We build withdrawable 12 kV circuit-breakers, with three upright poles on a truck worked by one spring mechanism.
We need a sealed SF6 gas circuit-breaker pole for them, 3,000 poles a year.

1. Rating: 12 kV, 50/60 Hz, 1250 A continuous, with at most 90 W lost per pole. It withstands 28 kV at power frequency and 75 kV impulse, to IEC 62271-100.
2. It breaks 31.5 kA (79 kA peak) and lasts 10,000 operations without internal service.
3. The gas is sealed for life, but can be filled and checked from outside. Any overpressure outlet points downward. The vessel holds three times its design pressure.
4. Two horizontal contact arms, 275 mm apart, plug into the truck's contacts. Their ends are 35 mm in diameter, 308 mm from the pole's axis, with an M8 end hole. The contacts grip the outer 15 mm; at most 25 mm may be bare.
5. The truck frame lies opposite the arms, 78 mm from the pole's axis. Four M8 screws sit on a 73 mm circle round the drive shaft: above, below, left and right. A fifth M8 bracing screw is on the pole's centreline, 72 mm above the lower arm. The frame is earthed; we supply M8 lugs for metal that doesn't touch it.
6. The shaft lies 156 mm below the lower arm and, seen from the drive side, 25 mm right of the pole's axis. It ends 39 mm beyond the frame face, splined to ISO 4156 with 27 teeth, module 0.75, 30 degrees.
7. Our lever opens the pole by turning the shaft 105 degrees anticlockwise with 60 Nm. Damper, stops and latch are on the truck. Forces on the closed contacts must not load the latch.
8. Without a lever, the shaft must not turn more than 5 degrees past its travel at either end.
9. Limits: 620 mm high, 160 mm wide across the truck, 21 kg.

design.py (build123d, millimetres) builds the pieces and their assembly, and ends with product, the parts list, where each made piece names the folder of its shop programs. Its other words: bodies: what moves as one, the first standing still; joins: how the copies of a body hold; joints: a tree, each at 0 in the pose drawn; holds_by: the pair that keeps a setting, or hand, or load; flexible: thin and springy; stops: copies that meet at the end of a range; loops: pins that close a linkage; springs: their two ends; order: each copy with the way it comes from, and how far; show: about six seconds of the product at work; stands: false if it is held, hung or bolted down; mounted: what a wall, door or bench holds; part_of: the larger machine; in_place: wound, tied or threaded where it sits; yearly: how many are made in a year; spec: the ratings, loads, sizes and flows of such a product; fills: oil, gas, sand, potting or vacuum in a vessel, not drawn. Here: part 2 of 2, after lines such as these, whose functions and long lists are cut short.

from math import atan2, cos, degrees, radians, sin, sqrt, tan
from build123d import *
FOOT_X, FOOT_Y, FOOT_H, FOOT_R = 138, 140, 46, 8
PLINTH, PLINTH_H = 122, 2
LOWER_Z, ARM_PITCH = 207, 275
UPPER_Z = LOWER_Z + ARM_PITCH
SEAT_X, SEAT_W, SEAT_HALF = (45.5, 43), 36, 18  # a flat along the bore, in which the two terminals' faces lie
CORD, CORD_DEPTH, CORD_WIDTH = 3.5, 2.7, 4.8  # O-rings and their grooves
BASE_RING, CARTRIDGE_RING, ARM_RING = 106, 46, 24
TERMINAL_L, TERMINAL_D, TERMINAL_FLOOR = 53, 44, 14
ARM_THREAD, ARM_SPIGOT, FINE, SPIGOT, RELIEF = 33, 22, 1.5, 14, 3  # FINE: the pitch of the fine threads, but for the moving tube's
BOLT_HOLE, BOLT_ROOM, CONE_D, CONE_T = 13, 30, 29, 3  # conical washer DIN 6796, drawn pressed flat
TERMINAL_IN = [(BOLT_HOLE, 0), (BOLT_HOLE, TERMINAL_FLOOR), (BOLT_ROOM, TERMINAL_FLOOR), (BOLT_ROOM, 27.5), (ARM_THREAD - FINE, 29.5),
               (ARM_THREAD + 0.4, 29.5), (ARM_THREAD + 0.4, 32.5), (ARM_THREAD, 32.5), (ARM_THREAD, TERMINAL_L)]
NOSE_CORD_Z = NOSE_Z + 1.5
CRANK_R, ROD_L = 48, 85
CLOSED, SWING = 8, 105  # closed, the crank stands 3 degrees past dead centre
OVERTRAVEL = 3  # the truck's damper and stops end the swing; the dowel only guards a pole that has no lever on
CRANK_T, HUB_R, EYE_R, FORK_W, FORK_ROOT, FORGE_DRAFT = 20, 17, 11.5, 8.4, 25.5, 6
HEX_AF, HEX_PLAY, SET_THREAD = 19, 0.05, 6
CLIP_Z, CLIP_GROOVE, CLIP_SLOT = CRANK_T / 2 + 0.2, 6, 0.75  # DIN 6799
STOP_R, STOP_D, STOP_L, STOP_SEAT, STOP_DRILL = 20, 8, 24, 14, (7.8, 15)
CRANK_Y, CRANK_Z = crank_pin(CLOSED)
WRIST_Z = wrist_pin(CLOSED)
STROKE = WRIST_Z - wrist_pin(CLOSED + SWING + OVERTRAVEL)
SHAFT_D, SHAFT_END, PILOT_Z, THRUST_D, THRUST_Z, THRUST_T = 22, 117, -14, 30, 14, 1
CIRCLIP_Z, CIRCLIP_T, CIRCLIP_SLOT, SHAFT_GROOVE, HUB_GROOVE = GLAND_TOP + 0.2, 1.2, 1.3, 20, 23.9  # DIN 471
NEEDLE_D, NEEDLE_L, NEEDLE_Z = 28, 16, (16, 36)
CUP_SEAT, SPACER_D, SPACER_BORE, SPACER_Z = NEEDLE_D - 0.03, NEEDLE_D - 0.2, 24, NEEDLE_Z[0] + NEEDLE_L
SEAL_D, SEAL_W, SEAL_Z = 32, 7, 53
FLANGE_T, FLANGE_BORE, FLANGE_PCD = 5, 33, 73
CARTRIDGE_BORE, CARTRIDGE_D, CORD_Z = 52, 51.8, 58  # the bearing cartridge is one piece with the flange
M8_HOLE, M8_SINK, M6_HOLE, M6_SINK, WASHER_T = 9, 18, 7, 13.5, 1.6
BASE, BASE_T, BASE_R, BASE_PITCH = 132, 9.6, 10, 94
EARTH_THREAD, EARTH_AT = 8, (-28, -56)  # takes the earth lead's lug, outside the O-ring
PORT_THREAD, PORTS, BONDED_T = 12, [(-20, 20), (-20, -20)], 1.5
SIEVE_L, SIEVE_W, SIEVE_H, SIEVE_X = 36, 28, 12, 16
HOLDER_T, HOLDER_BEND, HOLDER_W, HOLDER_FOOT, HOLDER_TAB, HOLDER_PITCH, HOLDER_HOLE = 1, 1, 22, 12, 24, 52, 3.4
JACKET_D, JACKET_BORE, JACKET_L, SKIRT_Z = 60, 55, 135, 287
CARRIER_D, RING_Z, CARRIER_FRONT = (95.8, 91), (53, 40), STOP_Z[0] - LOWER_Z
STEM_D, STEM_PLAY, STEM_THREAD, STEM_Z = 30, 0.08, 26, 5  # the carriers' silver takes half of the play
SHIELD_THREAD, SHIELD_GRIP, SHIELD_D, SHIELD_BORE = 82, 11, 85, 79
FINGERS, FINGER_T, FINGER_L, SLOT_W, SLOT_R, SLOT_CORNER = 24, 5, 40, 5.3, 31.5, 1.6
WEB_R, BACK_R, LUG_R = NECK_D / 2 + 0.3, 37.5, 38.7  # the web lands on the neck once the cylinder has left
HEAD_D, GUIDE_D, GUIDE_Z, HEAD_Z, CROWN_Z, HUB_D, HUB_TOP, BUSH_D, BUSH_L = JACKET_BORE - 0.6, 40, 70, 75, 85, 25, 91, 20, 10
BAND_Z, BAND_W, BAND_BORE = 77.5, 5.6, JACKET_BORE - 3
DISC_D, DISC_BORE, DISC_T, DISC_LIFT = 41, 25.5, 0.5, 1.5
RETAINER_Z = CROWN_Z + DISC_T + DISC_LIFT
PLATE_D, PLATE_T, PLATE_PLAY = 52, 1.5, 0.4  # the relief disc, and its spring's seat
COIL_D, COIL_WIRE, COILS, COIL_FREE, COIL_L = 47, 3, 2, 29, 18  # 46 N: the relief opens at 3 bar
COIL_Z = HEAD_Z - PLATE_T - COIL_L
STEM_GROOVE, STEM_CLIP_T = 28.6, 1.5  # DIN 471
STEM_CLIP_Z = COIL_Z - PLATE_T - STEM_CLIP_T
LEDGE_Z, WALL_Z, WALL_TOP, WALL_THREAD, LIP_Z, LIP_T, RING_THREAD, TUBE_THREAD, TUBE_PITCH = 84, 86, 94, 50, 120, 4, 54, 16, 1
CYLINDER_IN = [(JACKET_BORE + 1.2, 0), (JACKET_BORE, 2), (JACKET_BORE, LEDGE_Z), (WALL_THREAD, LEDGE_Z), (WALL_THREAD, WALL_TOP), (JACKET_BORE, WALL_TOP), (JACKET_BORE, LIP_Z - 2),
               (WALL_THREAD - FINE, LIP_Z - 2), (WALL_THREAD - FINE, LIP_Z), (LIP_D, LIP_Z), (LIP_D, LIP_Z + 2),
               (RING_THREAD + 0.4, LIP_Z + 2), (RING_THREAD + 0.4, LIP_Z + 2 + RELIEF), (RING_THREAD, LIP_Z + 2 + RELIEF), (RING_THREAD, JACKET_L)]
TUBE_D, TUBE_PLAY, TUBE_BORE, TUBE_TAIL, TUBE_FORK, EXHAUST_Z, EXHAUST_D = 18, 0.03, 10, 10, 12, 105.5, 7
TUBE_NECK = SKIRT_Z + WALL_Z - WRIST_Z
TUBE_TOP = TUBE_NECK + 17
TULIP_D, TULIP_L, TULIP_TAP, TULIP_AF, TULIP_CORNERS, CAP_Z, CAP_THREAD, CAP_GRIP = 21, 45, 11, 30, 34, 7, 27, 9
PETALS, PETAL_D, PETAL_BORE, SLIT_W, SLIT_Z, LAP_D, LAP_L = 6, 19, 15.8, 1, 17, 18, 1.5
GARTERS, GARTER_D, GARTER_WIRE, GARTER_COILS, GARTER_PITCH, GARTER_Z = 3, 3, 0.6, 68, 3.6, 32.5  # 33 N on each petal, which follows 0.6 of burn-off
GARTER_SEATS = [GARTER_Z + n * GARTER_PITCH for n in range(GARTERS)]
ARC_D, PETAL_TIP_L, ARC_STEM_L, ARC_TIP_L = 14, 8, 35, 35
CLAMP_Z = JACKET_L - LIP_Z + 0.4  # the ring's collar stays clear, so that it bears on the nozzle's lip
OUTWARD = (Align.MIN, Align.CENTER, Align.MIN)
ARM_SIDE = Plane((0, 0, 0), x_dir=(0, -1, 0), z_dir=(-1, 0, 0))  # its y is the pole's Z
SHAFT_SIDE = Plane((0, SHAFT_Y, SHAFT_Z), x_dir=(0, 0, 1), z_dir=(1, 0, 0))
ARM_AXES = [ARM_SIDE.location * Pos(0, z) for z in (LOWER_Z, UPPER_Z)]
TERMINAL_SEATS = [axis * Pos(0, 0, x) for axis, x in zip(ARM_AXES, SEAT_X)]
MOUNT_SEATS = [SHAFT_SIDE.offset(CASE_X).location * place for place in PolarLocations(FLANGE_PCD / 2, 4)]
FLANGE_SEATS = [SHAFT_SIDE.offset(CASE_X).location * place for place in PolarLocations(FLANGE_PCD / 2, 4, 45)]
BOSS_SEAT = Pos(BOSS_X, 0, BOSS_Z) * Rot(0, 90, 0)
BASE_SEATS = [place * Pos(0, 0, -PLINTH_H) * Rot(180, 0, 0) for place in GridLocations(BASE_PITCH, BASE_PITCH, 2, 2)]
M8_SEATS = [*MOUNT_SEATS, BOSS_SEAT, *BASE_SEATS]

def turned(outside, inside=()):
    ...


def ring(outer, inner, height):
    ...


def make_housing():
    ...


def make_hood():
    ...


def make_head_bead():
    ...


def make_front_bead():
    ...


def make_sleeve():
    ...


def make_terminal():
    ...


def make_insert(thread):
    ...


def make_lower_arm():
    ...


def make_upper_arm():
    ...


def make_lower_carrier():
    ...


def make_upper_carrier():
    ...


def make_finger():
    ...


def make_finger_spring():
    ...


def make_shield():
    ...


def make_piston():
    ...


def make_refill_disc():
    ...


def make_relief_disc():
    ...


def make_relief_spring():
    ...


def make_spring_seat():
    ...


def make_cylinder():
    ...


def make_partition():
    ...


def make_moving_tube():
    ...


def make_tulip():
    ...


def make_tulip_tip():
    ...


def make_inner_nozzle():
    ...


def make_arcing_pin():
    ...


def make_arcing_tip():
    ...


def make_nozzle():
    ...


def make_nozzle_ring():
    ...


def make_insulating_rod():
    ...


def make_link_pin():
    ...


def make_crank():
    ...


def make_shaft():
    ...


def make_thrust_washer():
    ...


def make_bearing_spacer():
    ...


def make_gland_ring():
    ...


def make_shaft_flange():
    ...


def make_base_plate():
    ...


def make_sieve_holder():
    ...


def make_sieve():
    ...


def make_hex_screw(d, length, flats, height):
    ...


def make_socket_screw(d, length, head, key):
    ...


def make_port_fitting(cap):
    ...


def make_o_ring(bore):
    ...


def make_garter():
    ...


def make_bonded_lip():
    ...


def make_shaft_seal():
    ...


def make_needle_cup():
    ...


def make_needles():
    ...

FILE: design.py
def make_guide_band():
    with BuildPart() as band:
        add(ring(JACKET_BORE - 0.08, BAND_BORE, BAND_W - 0.2))
        with Locations((BAND_BORE / 2, 0, BAND_W / 2)):
            Box(BAND_W, 1, 3 * BAND_W, rotation=(45, 0, 0), mode=Mode.SUBTRACT)  # the scarf
    return band.part


def make_circlip(groove, thickness=CIRCLIP_T):
    with BuildPart() as clip:
        with BuildSketch():
            with Locations((0, 0.6)):
                Circle(groove / 2 + 2.3)
            with PolarLocations(groove / 2 + 2, 2, 252, 72):
                Circle(2.2)
                Circle(1, mode=Mode.SUBTRACT)
            Circle(groove / 2, mode=Mode.SUBTRACT)
            Rectangle(3.6, groove, align=(Align.CENTER, Align.MAX), mode=Mode.SUBTRACT)
        extrude(amount=thickness)
    return clip.part


def make_e_clip():
    with BuildPart() as clip:
        add(ring(2 * CLIP_GROOVE, CLIP_GROOVE, CLIP_SLOT - 0.05))
        Box(CLIP_GROOVE, 5.2, CLIP_SLOT, align=OUTWARD, mode=Mode.SUBTRACT)
    return clip.part


POLE = Pos(0, 0, FOOT_Y / 2) * Rot(90, 0, 0)
BEARING = POLE * SHAFT_SIDE.location
CRANK = BEARING * Rot(0, 0, CLOSED)
ROD = POLE * Plane((0, CRANK_Y, CRANK_Z), x_dir=(0, -CRANK_Y, WRIST_Z - CRANK_Z), z_dir=(1, 0, 0)).location
PINS = [ROD, ROD * Pos(ROD_L, 0)]
CLIPS = [pin * Rot(flip, 0, 90) * Pos(0, 0, CLIP_Z) for pin in PINS for flip in (0, 180)]
CARRIERS = [POLE * Pos(0, 0, LOWER_Z), POLE * Pos(0, 0, UPPER_Z) * Rot(180, 0, 0)]
RINGS = [place * Pos(0, 0, z) for place, z in zip(CARRIERS, RING_Z)]
FINGER_PLACES = [place * turn for place in RINGS for turn in PolarLocations(0, FINGERS)]
PISTON, ARC_PIN = (place * Pos(0, 0, STEM_Z) for place in CARRIERS)
CYLINDER = POLE * Pos(0, 0, SKIRT_Z)
TULIP, NOZZLE = CYLINDER * Pos(0, 0, WALL_TOP), CYLINDER * Pos(0, 0, LIP_Z)
PLATE = POLE * Pos(0, 0, -PLINTH_H)
SIEVE = PLATE * Pos(SIEVE_X, 0) * Rot(0, 0, 90)
BOLT_SEATS, ARM_SEATS = ([POLE * seat * Pos(0, 0, z) for seat in TERMINAL_SEATS] for z in (TERMINAL_FLOOR, TERMINAL_L))
*PORT_SEALS, EARTH = [PLATE * Pos(x, y, -BASE_T) * Rot(180, 0, 0) for x, y in [*PORTS, EARTH_AT]]

if __name__ == "__main__":
    terminal, insert_m8, insert_m6 = make_terminal(), make_insert(8), make_insert(6)
    finger, leaf, shield = make_finger(), make_finger_spring(), make_shield()
    valve_disc, garter, arm_ring = make_refill_disc(), make_garter(), make_o_ring(ARM_RING)
    tulip_tip, link_pin, e_clip = make_tulip_tip(), make_link_pin(), make_e_clip()
    bush, washer, conical_washer = ring(BUSH_D, TUBE_D, BUSH_L), ring(16, 8.4, WASHER_T), ring(CONE_D, BOLT_HOLE, CONE_T)
    cup, needles, shaft_seal = make_needle_cup(), make_needles(), make_shaft_seal()
    bonded_ring, bonded_lip = ring(18, 14.6, BONDED_T), make_bonded_lip()
    mounting_screw, short_screw = make_hex_screw(8, 20, 13, 5.3), make_hex_screw(8, 12, 13, 5.3)
    terminal_screw = make_socket_screw(12, 35, [(12, 0), (18, 0), (18, 12, 1)], 10)
    flange_screw = make_socket_screw(6, 16, [(6, -3.7), (13.4, 0)], 4)
    base_screw = make_socket_screw(8, 20, [(8, -5), (17.9, 0)], 5)
    holder_screw = make_socket_screw(3, 5, [(3, 0), (5.5, 0), (5.5, 3, 0.3)], 2.5)
    assembly = Compound(children=[
        POLE * make_housing(),  # Housing-1
        *[POLE * seat * terminal for seat in TERMINAL_SEATS],  # Terminal
        *[POLE * seat * insert_m8 for seat in M8_SEATS],  # Insert M8
        *[POLE * seat * insert_m6 for seat in FLANGE_SEATS],  # Insert M6
        ARM_SEATS[0] * make_lower_arm(),  # Lower arm-1
        ARM_SEATS[1] * make_upper_arm(),  # Upper arm-1
        *[place * Pos(0, 0, NOSE_CORD_Z + CORD_WIDTH / 2) * arm_ring for place in ARM_SEATS],  # Arm O-ring
        POLE * ARM_AXES[0] * make_sleeve(),  # Sleeve-1
        POLE * make_hood(),  # Hood-1
        POLE * make_head_bead(),  # Head bead-1
        POLE * make_front_bead(),  # Front bead-1
        CARRIERS[0] * make_lower_carrier(),  # Lower carrier-1
        CARRIERS[1] * make_upper_carrier(),  # Upper carrier-1
        *[place * finger for place in FINGER_PLACES],  # Contact finger
        *[place * Pos(BACK_R, 0, FINGER_L / 2) * leaf for place in FINGER_PLACES],  # Finger spring
        *[place * shield for place in RINGS],  # Shield
        *[place * conical_washer for place in BOLT_SEATS],  # Conical washer
        *[place * Pos(0, 0, CONE_T) * terminal_screw for place in BOLT_SEATS],  # Terminal screw
        *[place * bonded_ring for place in PORT_SEALS],  # Bonded seal ring
        *[place * bonded_lip for place in PORT_SEALS],  # Bonded seal lip
        ARC_PIN * make_arcing_pin(),  # Arcing pin-1
        ARC_PIN * Pos(0, 0, ARC_STEM_L) * make_arcing_tip(),  # Arcing tip-1
        PISTON * make_piston(),  # Piston-1
        *[PISTON * Pos(0, 0, z) * bush for z in (1 - SPIGOT, HUB_TOP - 1 - BUSH_L)],  # Guide bush
        PISTON * Pos(0, 0, BAND_Z + 0.1) * make_guide_band(),  # Guide band-1
        PISTON * Pos(0, 0, CROWN_Z) * valve_disc,  # Refill disc-1
        PISTON * Pos(0, 0, RETAINER_Z) * make_circlip(HUB_GROOVE),  # Disc circlip-1
        PISTON * Pos(0, 0, HEAD_Z - PLATE_T) * make_relief_disc(),  # Relief disc-1
        PISTON * Pos(0, 0, COIL_Z) * make_relief_spring(),  # Relief spring-1
        PISTON * Pos(0, 0, COIL_Z - PLATE_T) * make_spring_seat(),  # Spring seat-1
        PISTON * Pos(0, 0, STEM_CLIP_Z) * make_circlip(STEM_GROOVE, STEM_CLIP_T),  # Stem circlip-1
        POLE * Pos(0, 0, WRIST_Z) * make_moving_tube(),  # Moving tube-1
        CYLINDER * make_cylinder(),  # Puffer cylinder-1
        CYLINDER * make_partition(),  # Partition-1
        TULIP * valve_disc,  # Check disc-1
        TULIP * make_tulip(),  # Tulip-1
        *[TULIP * Pos(0, 0, TULIP_L) * turn * tulip_tip for turn in PolarLocations(0, PETALS)],  # Tulip tip
        *[TULIP * Pos(0, 0, z + GARTER_D / 2) * garter for z in GARTER_SEATS],  # Garter spring
        TULIP * Pos(0, 0, CAP_Z) * make_inner_nozzle(),  # Inner nozzle-1
        NOZZLE * make_nozzle(),  # Nozzle-1
        NOZZLE * make_nozzle_ring(),  # Nozzle ring-1
        ROD * make_insulating_rod(),  # Insulating rod-1
        *[place * link_pin for place in PINS],  # Link pin
        *[place * e_clip for place in CLIPS],  # Pin clip
        CRANK * make_crank(),  # Crank-1
        CRANK * Pos(STOP_R, 0, CRANK_T / 2 - STOP_SEAT) * turned([(STOP_D + 0.01, z, 0.2) for z in (0, STOP_L)]),  # Stop dowel-1
        CRANK * ARM_SIDE.offset(HEX_AF / 2 + 8).location * make_socket_screw(6, 8, [(6, 0)], 3),  # Set screw-1
        CRANK * make_shaft(),  # Shaft-1
        BEARING * Pos(0, 0, THRUST_Z - THRUST_T) * make_thrust_washer(),  # Thrust washer-1
        *[BEARING * Pos(0, 0, z) * cup for z in NEEDLE_Z],  # Bearing cup
        *[BEARING * Pos(0, 0, z) * needles for z in NEEDLE_Z],  # Bearing needles
        BEARING * Pos(0, 0, SPACER_Z) * make_bearing_spacer(),  # Bearing spacer-1
        *[BEARING * Pos(0, 0, SEAL_Z + n * SEAL_W) * Rot(180, 0, 0) * shaft_seal for n in (1, 2)],  # Shaft seal
        BEARING * Pos(0, 0, CORD_Z + CORD_WIDTH - CORD / 2) * make_o_ring(CARTRIDGE_RING),  # Cartridge O-ring-1
        BEARING * make_gland_ring(),  # Gland ring-1
        BEARING * Pos(0, 0, CIRCLIP_Z) * make_circlip(SHAFT_GROOVE),  # Shaft circlip-1
        BEARING * make_shaft_flange(),  # Shaft flange-1
        *[POLE * seat * Pos(0, 0, FLANGE_T) * flange_screw for seat in FLANGE_SEATS],  # Flange screw
        *[POLE * seat * Pos(0, 0, FLANGE_T) * washer for seat in MOUNT_SEATS],  # Washer
        *[POLE * seat * Pos(0, 0, FLANGE_T + WASHER_T) * mounting_screw for seat in MOUNT_SEATS],  # Mounting screw
        POLE * BOSS_SEAT * washer,  # Washer-5
        POLE * BOSS_SEAT * Pos(0, 0, WASHER_T) * short_screw,  # Brace screw-1
        PLATE * Pos(0, 0, -CORD_DEPTH / 2) * make_o_ring(BASE_RING),  # Base O-ring-1
        PLATE * make_base_plate(),  # Base plate-1
        *[POLE * seat * Pos(0, 0, BASE_T) * base_screw for seat in BASE_SEATS],  # Base screw
        SIEVE * make_sieve(),  # Sieve-1
        SIEVE * make_sieve_holder(),  # Sieve holder-1
        *[SIEVE * Pos(side * HOLDER_PITCH / 2, 0, HOLDER_T) * holder_screw for side in (-1, 1)],  # Holder screw
        PORT_SEALS[0] * Pos(0, 0, BONDED_T) * make_port_fitting(12),  # Filling valve-1
        PORT_SEALS[1] * Pos(0, 0, BONDED_T) * make_port_fitting(7),  # Bursting plug-1
        EARTH * washer,  # Washer-6
        EARTH * Pos(0, 0, WASHER_T) * washer,  # Washer-7
        EARTH * Pos(0, 0, 2 * WASHER_T) * short_screw,  # Earth screw-1
    ])


def at(place):
    return list(place.position)


def way(place, x, y, z):
    return list((place * Pos(x, y, z)).position - place.position)


def copies(name, last, first=1):
    return [f"{name}-{n}" for n in range(first, last + 1)]


def put(names, direction, travel):
    return {"put": [names] if isinstance(names, str) else names, "from": direction, "travel": travel}


def bonded(n):
    return [f"Bonded seal ring-{n}", f"Bonded seal lip-{n}"]


def finger_ring(n, holder):
    """Fingers and springs are laid into the carrier, and the shield is screwed over them."""
    steps = [{"put": [holder]}]
    for k in range((n - 1) * FINGERS, n * FINGERS):
        steps += [put(f"{name}-{k + 1}", way(FINGER_PLACES[k], 1, 0, 0), 25) for name in ("Contact finger", "Finger spring")]
    return steps + [put(f"Shield-{n}", way(CARRIERS[n - 1], 0, 0, 1), 60)]


def made(name, material, finish, *threads):
    """A made piece; its threads are (male, diameter, pitch, from, to), along z unless points are given."""
    def point(p):
        return p if isinstance(p, tuple) else (0, 0, p)
    listed = [{"male": male, "d": d, "pitch": pitch, "from": point(a), "to": point(b)} for male, d, pitch, a, b in threads]
    return name, {"folder": name.lower().replace(" ", "_"), "material": material, "finish": finish, **({"threads": listed} if listed else {})}


HEAD, FOOT, ARMS, DRIVE = [0, -1, 0], [0, 1, 0], [-1, 0, 0], [1, 0, 0]
CAST_IN = copies("Terminal", 2) + copies("Insert M8", 9) + copies("Insert M6", 4)
CARRIER_NAMES = ["Lower carrier-1", "Upper carrier-1"]
LOCKED = [*zip(("Piston-1", "Arcing pin-1"), CARRIER_NAMES), ("Puffer cylinder-1", "Partition-1"), ("Partition-1", "Moving tube-1"), ("Tulip-1", "Moving tube-1"),
          ("Nozzle ring-1", "Puffer cylinder-1"), ("Set screw-1", "Crank-1"), ("Lower arm-1", "Terminal-1"), ("Upper arm-1", "Terminal-2"),
          *zip(copies("Shield", 2), CARRIER_NAMES), *zip(copies("Terminal screw", 2), CARRIER_NAMES), *[(name, "Base plate-1") for name in copies("Holder screw", 2)],
          *zip(copies("Flange screw", 4), copies("Insert M6", 4)), *zip(copies("Base screw", 4), copies("Insert M8", 9, 6))]
PORT = [{"male": True, "d": PORT_THREAD, "pitch": FINE, "from": [0, 0, 0], "to": [0, 0, -12]}]
NEEDLE_BEARING, BONDED_SEAL = "drawn cup needle bearing HK2216, 22 x 28 x 16", "bonded seal M12, 12.7 x 18 x 1.5, nitrile, 400 bar"

product = {
    "name": "SF6 circuit-breaker pole 12 kV 1250 A",
    "yearly": 3000,
    "pieces": {
        **dict([
            made("Housing", "cast epoxy", "#86301f plastic"),
            made("Hood", "cast epoxy", "#8a6265 plastic"),
            made("Sleeve", "cast epoxy", "#dcdfd9 plastic"),
            made("Head bead", "cast polyurethane", "#b3a59e plastic"),
            made("Front bead", "cast polyurethane", "#b3a59e plastic"),
            made("Terminal", "copper ETP", "silver", (False, ARM_THREAD, FINE, TERMINAL_IN[-2][1], TERMINAL_L)),
            made("Insert M8", "brass C360", "brass"),
            made("Insert M6", "brass C360", "brass"),
            made("Lower arm", "copper ETP", "silver", (True, ARM_THREAD, FINE, -ARM_SPIGOT, -RELIEF)),
            made("Upper arm", "copper ETP", "silver", (True, ARM_THREAD, FINE, -ARM_SPIGOT, -RELIEF)),
            *[made(name, "aluminium 6101-T6", "silver", (False, STEM_THREAD, FINE, -SEAT_HALF, STEM_Z), (True, SHIELD_THREAD, FINE, z - SHIELD_GRIP + RELIEF, z))
              for name, z in zip(("Lower carrier", "Upper carrier"), RING_Z)],
            made("Contact finger", "copper ETP", "silver"),
            made("Finger spring", "stainless spring steel 301", "stainless steel"),
            made("Shield", "aluminium 6061-T6", "aluminium", (False, SHIELD_THREAD, FINE, -SHIELD_GRIP, 0)),
            made("Arcing pin", "copper CuCr1Zr", "copper", (True, STEM_THREAD, FINE, -SPIGOT, -RELIEF)),
            made("Arcing tip", "tungsten-copper contact", "dark grey steel"),
            made("Piston", "aluminium 6061-T6", "aluminium", (True, STEM_THREAD, FINE, -SPIGOT, -RELIEF)),
            made("Refill disc", "stainless spring steel 301", "stainless steel"),
            ("Check disc", made("Refill disc", "stainless spring steel 301", "stainless steel")[1]),
            made("Relief disc", "stainless steel 304", "stainless steel"),
            made("Relief spring", "stainless steel 304", "stainless steel"),
            made("Spring seat", "stainless steel 304", "stainless steel"),
            made("Moving tube", "copper CuCr1Zr", "copper", (True, TUBE_THREAD, TUBE_PITCH, TUBE_NECK + 2, TUBE_TOP)),
            made("Puffer cylinder", "copper ETP", "silver", (False, WALL_THREAD, FINE, LEDGE_Z, WALL_TOP), (False, RING_THREAD, FINE, CYLINDER_IN[-2][1], JACKET_L)),
            made("Partition", "copper CuCr1Zr", "copper", (True, WALL_THREAD, FINE, LEDGE_Z + RELIEF, WALL_TOP), (False, TUBE_THREAD, TUBE_PITCH, WALL_Z, WALL_TOP)),
            made("Tulip", "copper CuCr1Zr", "copper", (False, TUBE_THREAD, TUBE_PITCH, 0, TULIP_TAP), (True, CAP_THREAD, FINE, CAP_Z + RELIEF, CAP_Z + CAP_GRIP)),
            made("Inner nozzle", "PTFE", "white plastic", (False, CAP_THREAD, FINE, 0, CAP_GRIP)),
            made("Tulip tip", "tungsten-copper contact", "dark grey steel"),
            made("Nozzle", "PTFE", "white plastic"),
            made("Nozzle ring", "copper CuCr1Zr", "copper", (True, RING_THREAD, FINE, LIP_T, CLAMP_Z - RELIEF)),
            made("Insulating rod", "G10 laminate", "#b9c48a plastic"),
            made("Link pin", "alloy steel 42CrMo4", "steel"),
            made("Crank", "alloy steel 42CrMo4", "blackened steel"),
            made("Shaft", "case-hardening steel 16MnCr5", "steel"),
            made("Thrust washer", "phosphor bronze", "bronze"),
            made("Bearing spacer", "brass C360", "brass"),
            made("Gland ring", "brass C360", "brass"),
            made("Shaft flange", "aluminium 6061-T6", "aluminium"),
            made("Base plate", "mild steel S235", "zinc steel"),
            made("Sieve holder", "stainless steel 304", "stainless steel")]),
        "Terminal screw": {"bought": "ISO4762 M12x35"},  # tightened to 30 kN
        "Conical washer": {"bought": "conical spring washer DIN 6796 M12, 13 x 29 x 3", "material": "spring steel", "finish": "blackened steel", "grams": 12},
        "Arm O-ring": {"bought": f"ORING {ARM_RING}x{CORD}", "material": "rubber EPDM"},
        "Garter spring": {"bought": "garter spring, coil 3, wire 0.6, free bore 12.5, 25 N on 19", "material": "stainless spring steel 301", "finish": "stainless steel", "grams": 1.4, "flexible": True},
        "Flange screw": {"bought": "ISO10642 M6x16", "finish": "zinc steel"},
        "Mounting screw": {"bought": "ISO4017 M8x20", "finish": "zinc steel"},
        "Brace screw": {"bought": "ISO4017 M8x12", "finish": "zinc steel"},
        "Earth screw": {"bought": "ISO4017 M8x12", "finish": "zinc steel"},
        "Washer": {"bought": "ISO7089 M8", "finish": "zinc steel"},
        "Base screw": {"bought": "ISO10642 M8x20", "finish": "zinc steel"},
        "Holder screw": {"bought": "ISO4762 M3x5"},
        "Set screw": {"bought": "ISO4026 M6x8"},
        "Stop dowel": {"bought": "hardened dowel pin ISO 8734 8 m6 x 24", "material": "bearing steel 100Cr6", "finish": "bright steel", "grams": 9.5},
        "Pin clip": {"bought": "DIN6799 6"},
        "Base O-ring": {"bought": f"ORING {BASE_RING}x{CORD}", "material": "rubber EPDM"},
        "Cartridge O-ring": {"bought": f"ORING {CARTRIDGE_RING}x{CORD}", "material": "rubber EPDM"},
        "Bonded seal ring": {"bought": BONDED_SEAL, "material": "zinc steel", "finish": "zinc steel", "grams": 1},
        "Bonded seal lip": {"bought": BONDED_SEAL, "material": "rubber", "finish": "black rubber", "grams": 0.1},
        "Bearing cup": {"bought": NEEDLE_BEARING, "material": "case-hardened sheet steel", "finish": "bright steel", "grams": 11.5},
        "Bearing needles": {"bought": NEEDLE_BEARING, "material": "bearing steel 100Cr6", "finish": "bright steel", "grams": 9.5},
        "Shaft seal": {"bought": "rotary shaft seal 22 x 32 x 7, pressure type 10 bar, EPDM", "material": "rubber EPDM", "finish": "black rubber", "grams": 7},
        "Shaft circlip": {"bought": "shaft circlip DIN 471 21 x 1.2, groove 20 x 1.3", "material": "spring steel", "finish": "brass", "grams": 1.5, "flexible": True},  # yellow zinc
        "Disc circlip": {"bought": "shaft circlip DIN 471 25 x 1.2, groove 23.9 x 1.3", "material": "spring steel", "finish": "blackened steel", "grams": 1.9, "flexible": True},
        "Stem circlip": {"bought": "shaft circlip DIN 471 30 x 1.5, groove 28.6 x 1.6", "material": "spring steel", "finish": "blackened steel", "grams": 3.3, "flexible": True},
        "Guide bush": {"bought": "wrapped composite bush 18 x 20 x 10", "material": "bronze strip with PTFE lining", "finish": "bronze", "grams": 4.5},
        "Guide band": {"bought": "scarf-cut PTFE piston guide ring 55 x 52 for a 5.6 groove", "material": "PTFE", "finish": "white plastic", "grams": 2.9, "flexible": True},
        "Sieve": {"bought": "molecular sieve 13X in a felt sachet, 10 g", "material": "felt", "finish": "white felt", "grams": 10},
        "Filling valve": {"bought": "SF6 non-return filling valve M12x1.5 with cap", "material": "brass", "finish": "brass", "grams": 28, "threads": PORT},
        "Bursting plug": {"bought": "bursting disc plug M12x1.5, 8 bar", "material": "stainless steel 316", "finish": "stainless steel", "grams": 20, "threads": PORT},
    },
    "bodies": {
        "frame": ["Housing-1"],
        "crank": ["Shaft-1", "Crank-1", "Stop dowel-1", "Set screw-1", "Shaft circlip-1", "Link pin-1", *copies("Pin clip", 2), *copies("Bearing needles", 2)],
        "rod": ["Insulating rod-1"],
        "contact": ["Moving tube-1", "Puffer cylinder-1", "Partition-1", "Tulip-1", *copies("Tulip tip", PETALS), *copies("Garter spring", GARTERS),
                    "Inner nozzle-1", "Nozzle-1", "Nozzle ring-1", "Link pin-2", *copies("Pin clip", 4, 3)],
        "disc": ["Refill disc-1"],
        "check disc": ["Check disc-1"],
        "relief disc": ["Relief disc-1"],
    },
    "joins": [
        *[[*pair, "glue"] for pair in LOCKED],  # thread-locking adhesive
        *[["Housing-1", name, "overmould"] for name in CAST_IN],
        *[[name, "Housing-1", "glue"] for name in ("Sleeve-1", "Hood-1", "Head bead-1", "Front bead-1")],
        *[[name, "Hood-1", "glue"] for name in ("Head bead-1", "Front bead-1")],
        *[[name, "Tulip-1", "weld"] for name in copies("Tulip tip", PETALS)],  # electron beam
        ["Arcing tip-1", "Arcing pin-1", "weld"],  # electron beam
        *[[name, "Piston-1", "press"] for name in copies("Guide bush", 2)],
        *[[name, "Shaft flange-1", "press"] for name in (*copies("Bearing cup", 2), *copies("Shaft seal", 2), "Gland ring-1")],
        ["Stop dowel-1", "Crank-1", "press"],
        *[[name, "Piston-1", "snap"] for name in ("Guide band-1", "Disc circlip-1", "Stem circlip-1")], ["Shaft circlip-1", "Shaft-1", "snap"],
        *[[name, "Tulip-1", "snap"] for name in copies("Garter spring", GARTERS)],
    ],
    "joints": [
        {"name": "shaft", "type": "hinge", "on": "frame", "moves": "crank", "at": at(BEARING * Pos(0, 0, NEEDLE_Z[1] + NEEDLE_L / 2)), "axis": DRIVE, "range": [-OVERTRAVEL, SWING + OVERTRAVEL]},
        {"name": "rod", "type": "hinge", "on": "crank", "moves": "rod", "at": at(PINS[0]), "axis": DRIVE},
        {"name": "stroke", "type": "slide", "on": "frame", "moves": "contact", "at": at(PISTON), "axis": FOOT, "range": [-0.1, STROKE]},
        {"name": "refill", "type": "slide", "on": "frame", "moves": "disc", "at": at(PISTON * Pos(0, 0, CROWN_Z)), "axis": HEAD, "range": [0, DISC_LIFT], "holds_by": "load"},
        {"name": "check", "type": "slide", "on": "contact", "moves": "check disc", "at": at(TULIP), "axis": HEAD, "range": [0, DISC_LIFT], "holds_by": "load"},
        {"name": "relief", "type": "slide", "on": "frame", "moves": "relief disc", "at": at(PISTON * Pos(0, 0, HEAD_Z)), "axis": FOOT, "range": [0, DISC_LIFT], "holds_by": "load"},
    ],
    "springs": [{"copy": "Relief spring-1", "from": ["frame", at(PISTON * Pos(0, 0, COIL_Z))], "to": ["relief disc", at(PISTON * Pos(0, 0, COIL_Z + COIL_L))]}],
    "loops": [{"between": ["rod", "contact"], "at": at(PINS[1]), "axis": DRIVE}],
    "stops": [
        *[{"joint": "shaft", "at": end, "between": ["Stop dowel-1", "Shaft flange-1"]} for end in (-OVERTRAVEL, SWING + OVERTRAVEL)],
        {"joint": "refill", "at": 0, "between": ["Refill disc-1", "Piston-1"]},
        {"joint": "refill", "at": DISC_LIFT, "between": ["Refill disc-1", "Disc circlip-1"]},
        {"joint": "check", "at": 0, "between": ["Check disc-1", "Partition-1"]},
        {"joint": "check", "at": DISC_LIFT, "between": ["Check disc-1", "Tulip-1"]},
        {"joint": "relief", "at": 0, "between": ["Relief disc-1", "Piston-1"]},
        {"joint": "relief", "at": DISC_LIFT, "between": ["Relief disc-1", "Spring seat-1"]},
    ],
    "order": [
        {"put": CAST_IN},
        {"put": ["Housing-1"], "in_place": "poured"},
        {"group": "arcing pin", "steps": [{"put": ["Arcing pin-1"]}, put("Arcing tip-1", FOOT, 20)]},
        {"group": "fixed contact", "steps": [*finger_ring(2, "Upper carrier-1"), put("@arcing pin", FOOT, 130)]},
        put("@fixed contact", FOOT, 520), put("Conical washer-2", ARMS, 50), put("Terminal screw-2", ARMS, 80),  # a mandrel holds each carrier to its ledge until the screw is tight
        {"group": "tulip", "steps": [{"put": ["Tulip-1"]}, put(copies("Tulip tip", PETALS), HEAD, 20), *[put(name, HEAD, 25) for name in copies("Garter spring", GARTERS)]]},
        {"group": "cylinder", "steps": [{"put": ["Puffer cylinder-1"]}, put("Partition-1", FOOT, 100)]},  # tightened by its blast holes
        {"group": "moving contact", "steps": [
            {"put": ["Moving tube-1"]}, put("@cylinder", HEAD, 120), put("Check disc-1", HEAD, 50), put("@tulip", HEAD, 50), put("Inner nozzle-1", HEAD, 60),
            put("Nozzle-1", HEAD, 60), put("Nozzle ring-1", HEAD, 80)]},
        {"group": "lever", "steps": [{"put": ["Crank-1"]}, put("Stop dowel-1", DRIVE, 20)]},
        {"group": "piston", "steps": [
            {"put": ["Piston-1"]}, put("Guide bush-1", FOOT, 30), put("Guide bush-2", HEAD, 30), put("Guide band-1", HEAD, 20),
            *[put(name, FOOT, 100) for name in ("Relief disc-1", "Relief spring-1", "Spring seat-1", "Stem circlip-1")]]},
        {"group": "puffer", "steps": [
            *finger_ring(1, "Lower carrier-1"), put("@piston", HEAD, 130),  # tightened by its refill holes, before the disc covers them
            put("Refill disc-1", HEAD, 20), put("Disc circlip-1", HEAD, 20), put("@moving contact", HEAD, 150), put("Insulating rod-1", FOOT, 30), put("Link pin-2", DRIVE, 30),
            put("@lever", FOOT, 30), put("Link pin-1", DRIVE, 30), *[put(f"Pin clip-{n + 1}", way(clip, -1, 0, 0), 20) for n, clip in enumerate(CLIPS)]]},
        put("@puffer", FOOT, 480), put("Conical washer-1", ARMS, 50), put("Terminal screw-1", ARMS, 80),
        {"group": "drive", "steps": [
            {"put": ["Shaft flange-1"]}, *[put(names, DRIVE, 70) for names in (["Bearing cup-1", "Bearing needles-1"], "Bearing spacer-1", ["Bearing cup-2", "Bearing needles-2"])],
            *[put(name, DRIVE, 30) for name in ("Shaft seal-1", "Shaft seal-2", "Gland ring-1")], put("Cartridge O-ring-1", ARMS, 60),
            put("Thrust washer-1", ARMS, 10), put("Shaft-1", ARMS, 120), put("Shaft circlip-1", DRIVE, 50)]},  # a thin sleeve covers the teeth as they pass the seals
        put("@drive", DRIVE, 100), put(copies("Flange screw", 4), DRIVE, 30), put("Set screw-1", way(CRANK, -1, 0, 0), 60),
        {"group": "base", "steps": [
            {"put": ["Base plate-1"]}, put(bonded(1), FOOT, 10), put(bonded(2), FOOT, 10), put(["Filling valve-1", "Bursting plug-1"], FOOT, 20),
            put("Sieve-1", HEAD, 20), put("Sieve holder-1", HEAD, 20), put(copies("Holder screw", 2), HEAD, 20), put("Base O-ring-1", HEAD, 20)]},
        put("@base", FOOT, 30), put(copies("Base screw", 4), FOOT, 30),
        {"group": "lower arm", "steps": [{"put": ["Lower arm-1"]}, put("Arm O-ring-1", DRIVE, 10)]}, put("@lower arm", ARMS, 40),
        {"group": "upper arm", "steps": [{"put": ["Upper arm-1"]}, put("Arm O-ring-2", DRIVE, 10)]}, put("@upper arm", ARMS, 40),
        put(["Sleeve-1", "Hood-1"], ARMS, 360),
        {"put": ["Front bead-1"], "in_place": "poured"}, {"put": ["Head bead-1"], "in_place": "poured"},
        put(copies("Washer", 5), DRIVE, 20), put([*copies("Mounting screw", 4), "Brace screw-1"], DRIVE, 30),
        *[put(name, FOOT, 20) for name in ("Washer-6", "Washer-7", "Earth screw-1")],
    ],
    "show": [{"move": {"shaft": 65, "check": DISC_LIFT}, "seconds": 1.2}, {"move": {"shaft": SWING, "check": 0, "relief": DISC_LIFT}, "seconds": 1},
             {"move": {"relief": 0, "refill": DISC_LIFT}, "seconds": 0.7}, {"move": {"shaft": 0}, "seconds": 2.4}, {"move": {"refill": 0}, "seconds": 0.7}],
    "fills": [{"in": "Housing-1", "of": "SF6 gas", "litres": 2.6}],
    "stands": False,
    "mounted": ["Shaft flange-1", "Housing-1"],
    "part_of": "three-pole circuit breaker",
    "spec": {
        "volts": 12000, "amps": 1250, "hz": 50, "ka": 31.5, "bil_kv": 75, "watts_lost": 75, "grams": 18400,
        "mates": [["Lower arm-1", "fixed contact 35"], ["Upper arm-1", "fixed contact 35"], ["Shaft flange-1", f"PCD {FLANGE_PCD}"], ["Shaft-1", "M8"]],
        "loads": [{"in": "Housing-1", "bar": 5}, {"joint": "shaft", "newton_metres": 60}],
        "work": [{"drive": "shaft", "by": "spring", "out": "stroke", "travel": 66, "newtons": 900, "rated": 60000}],
    },
}
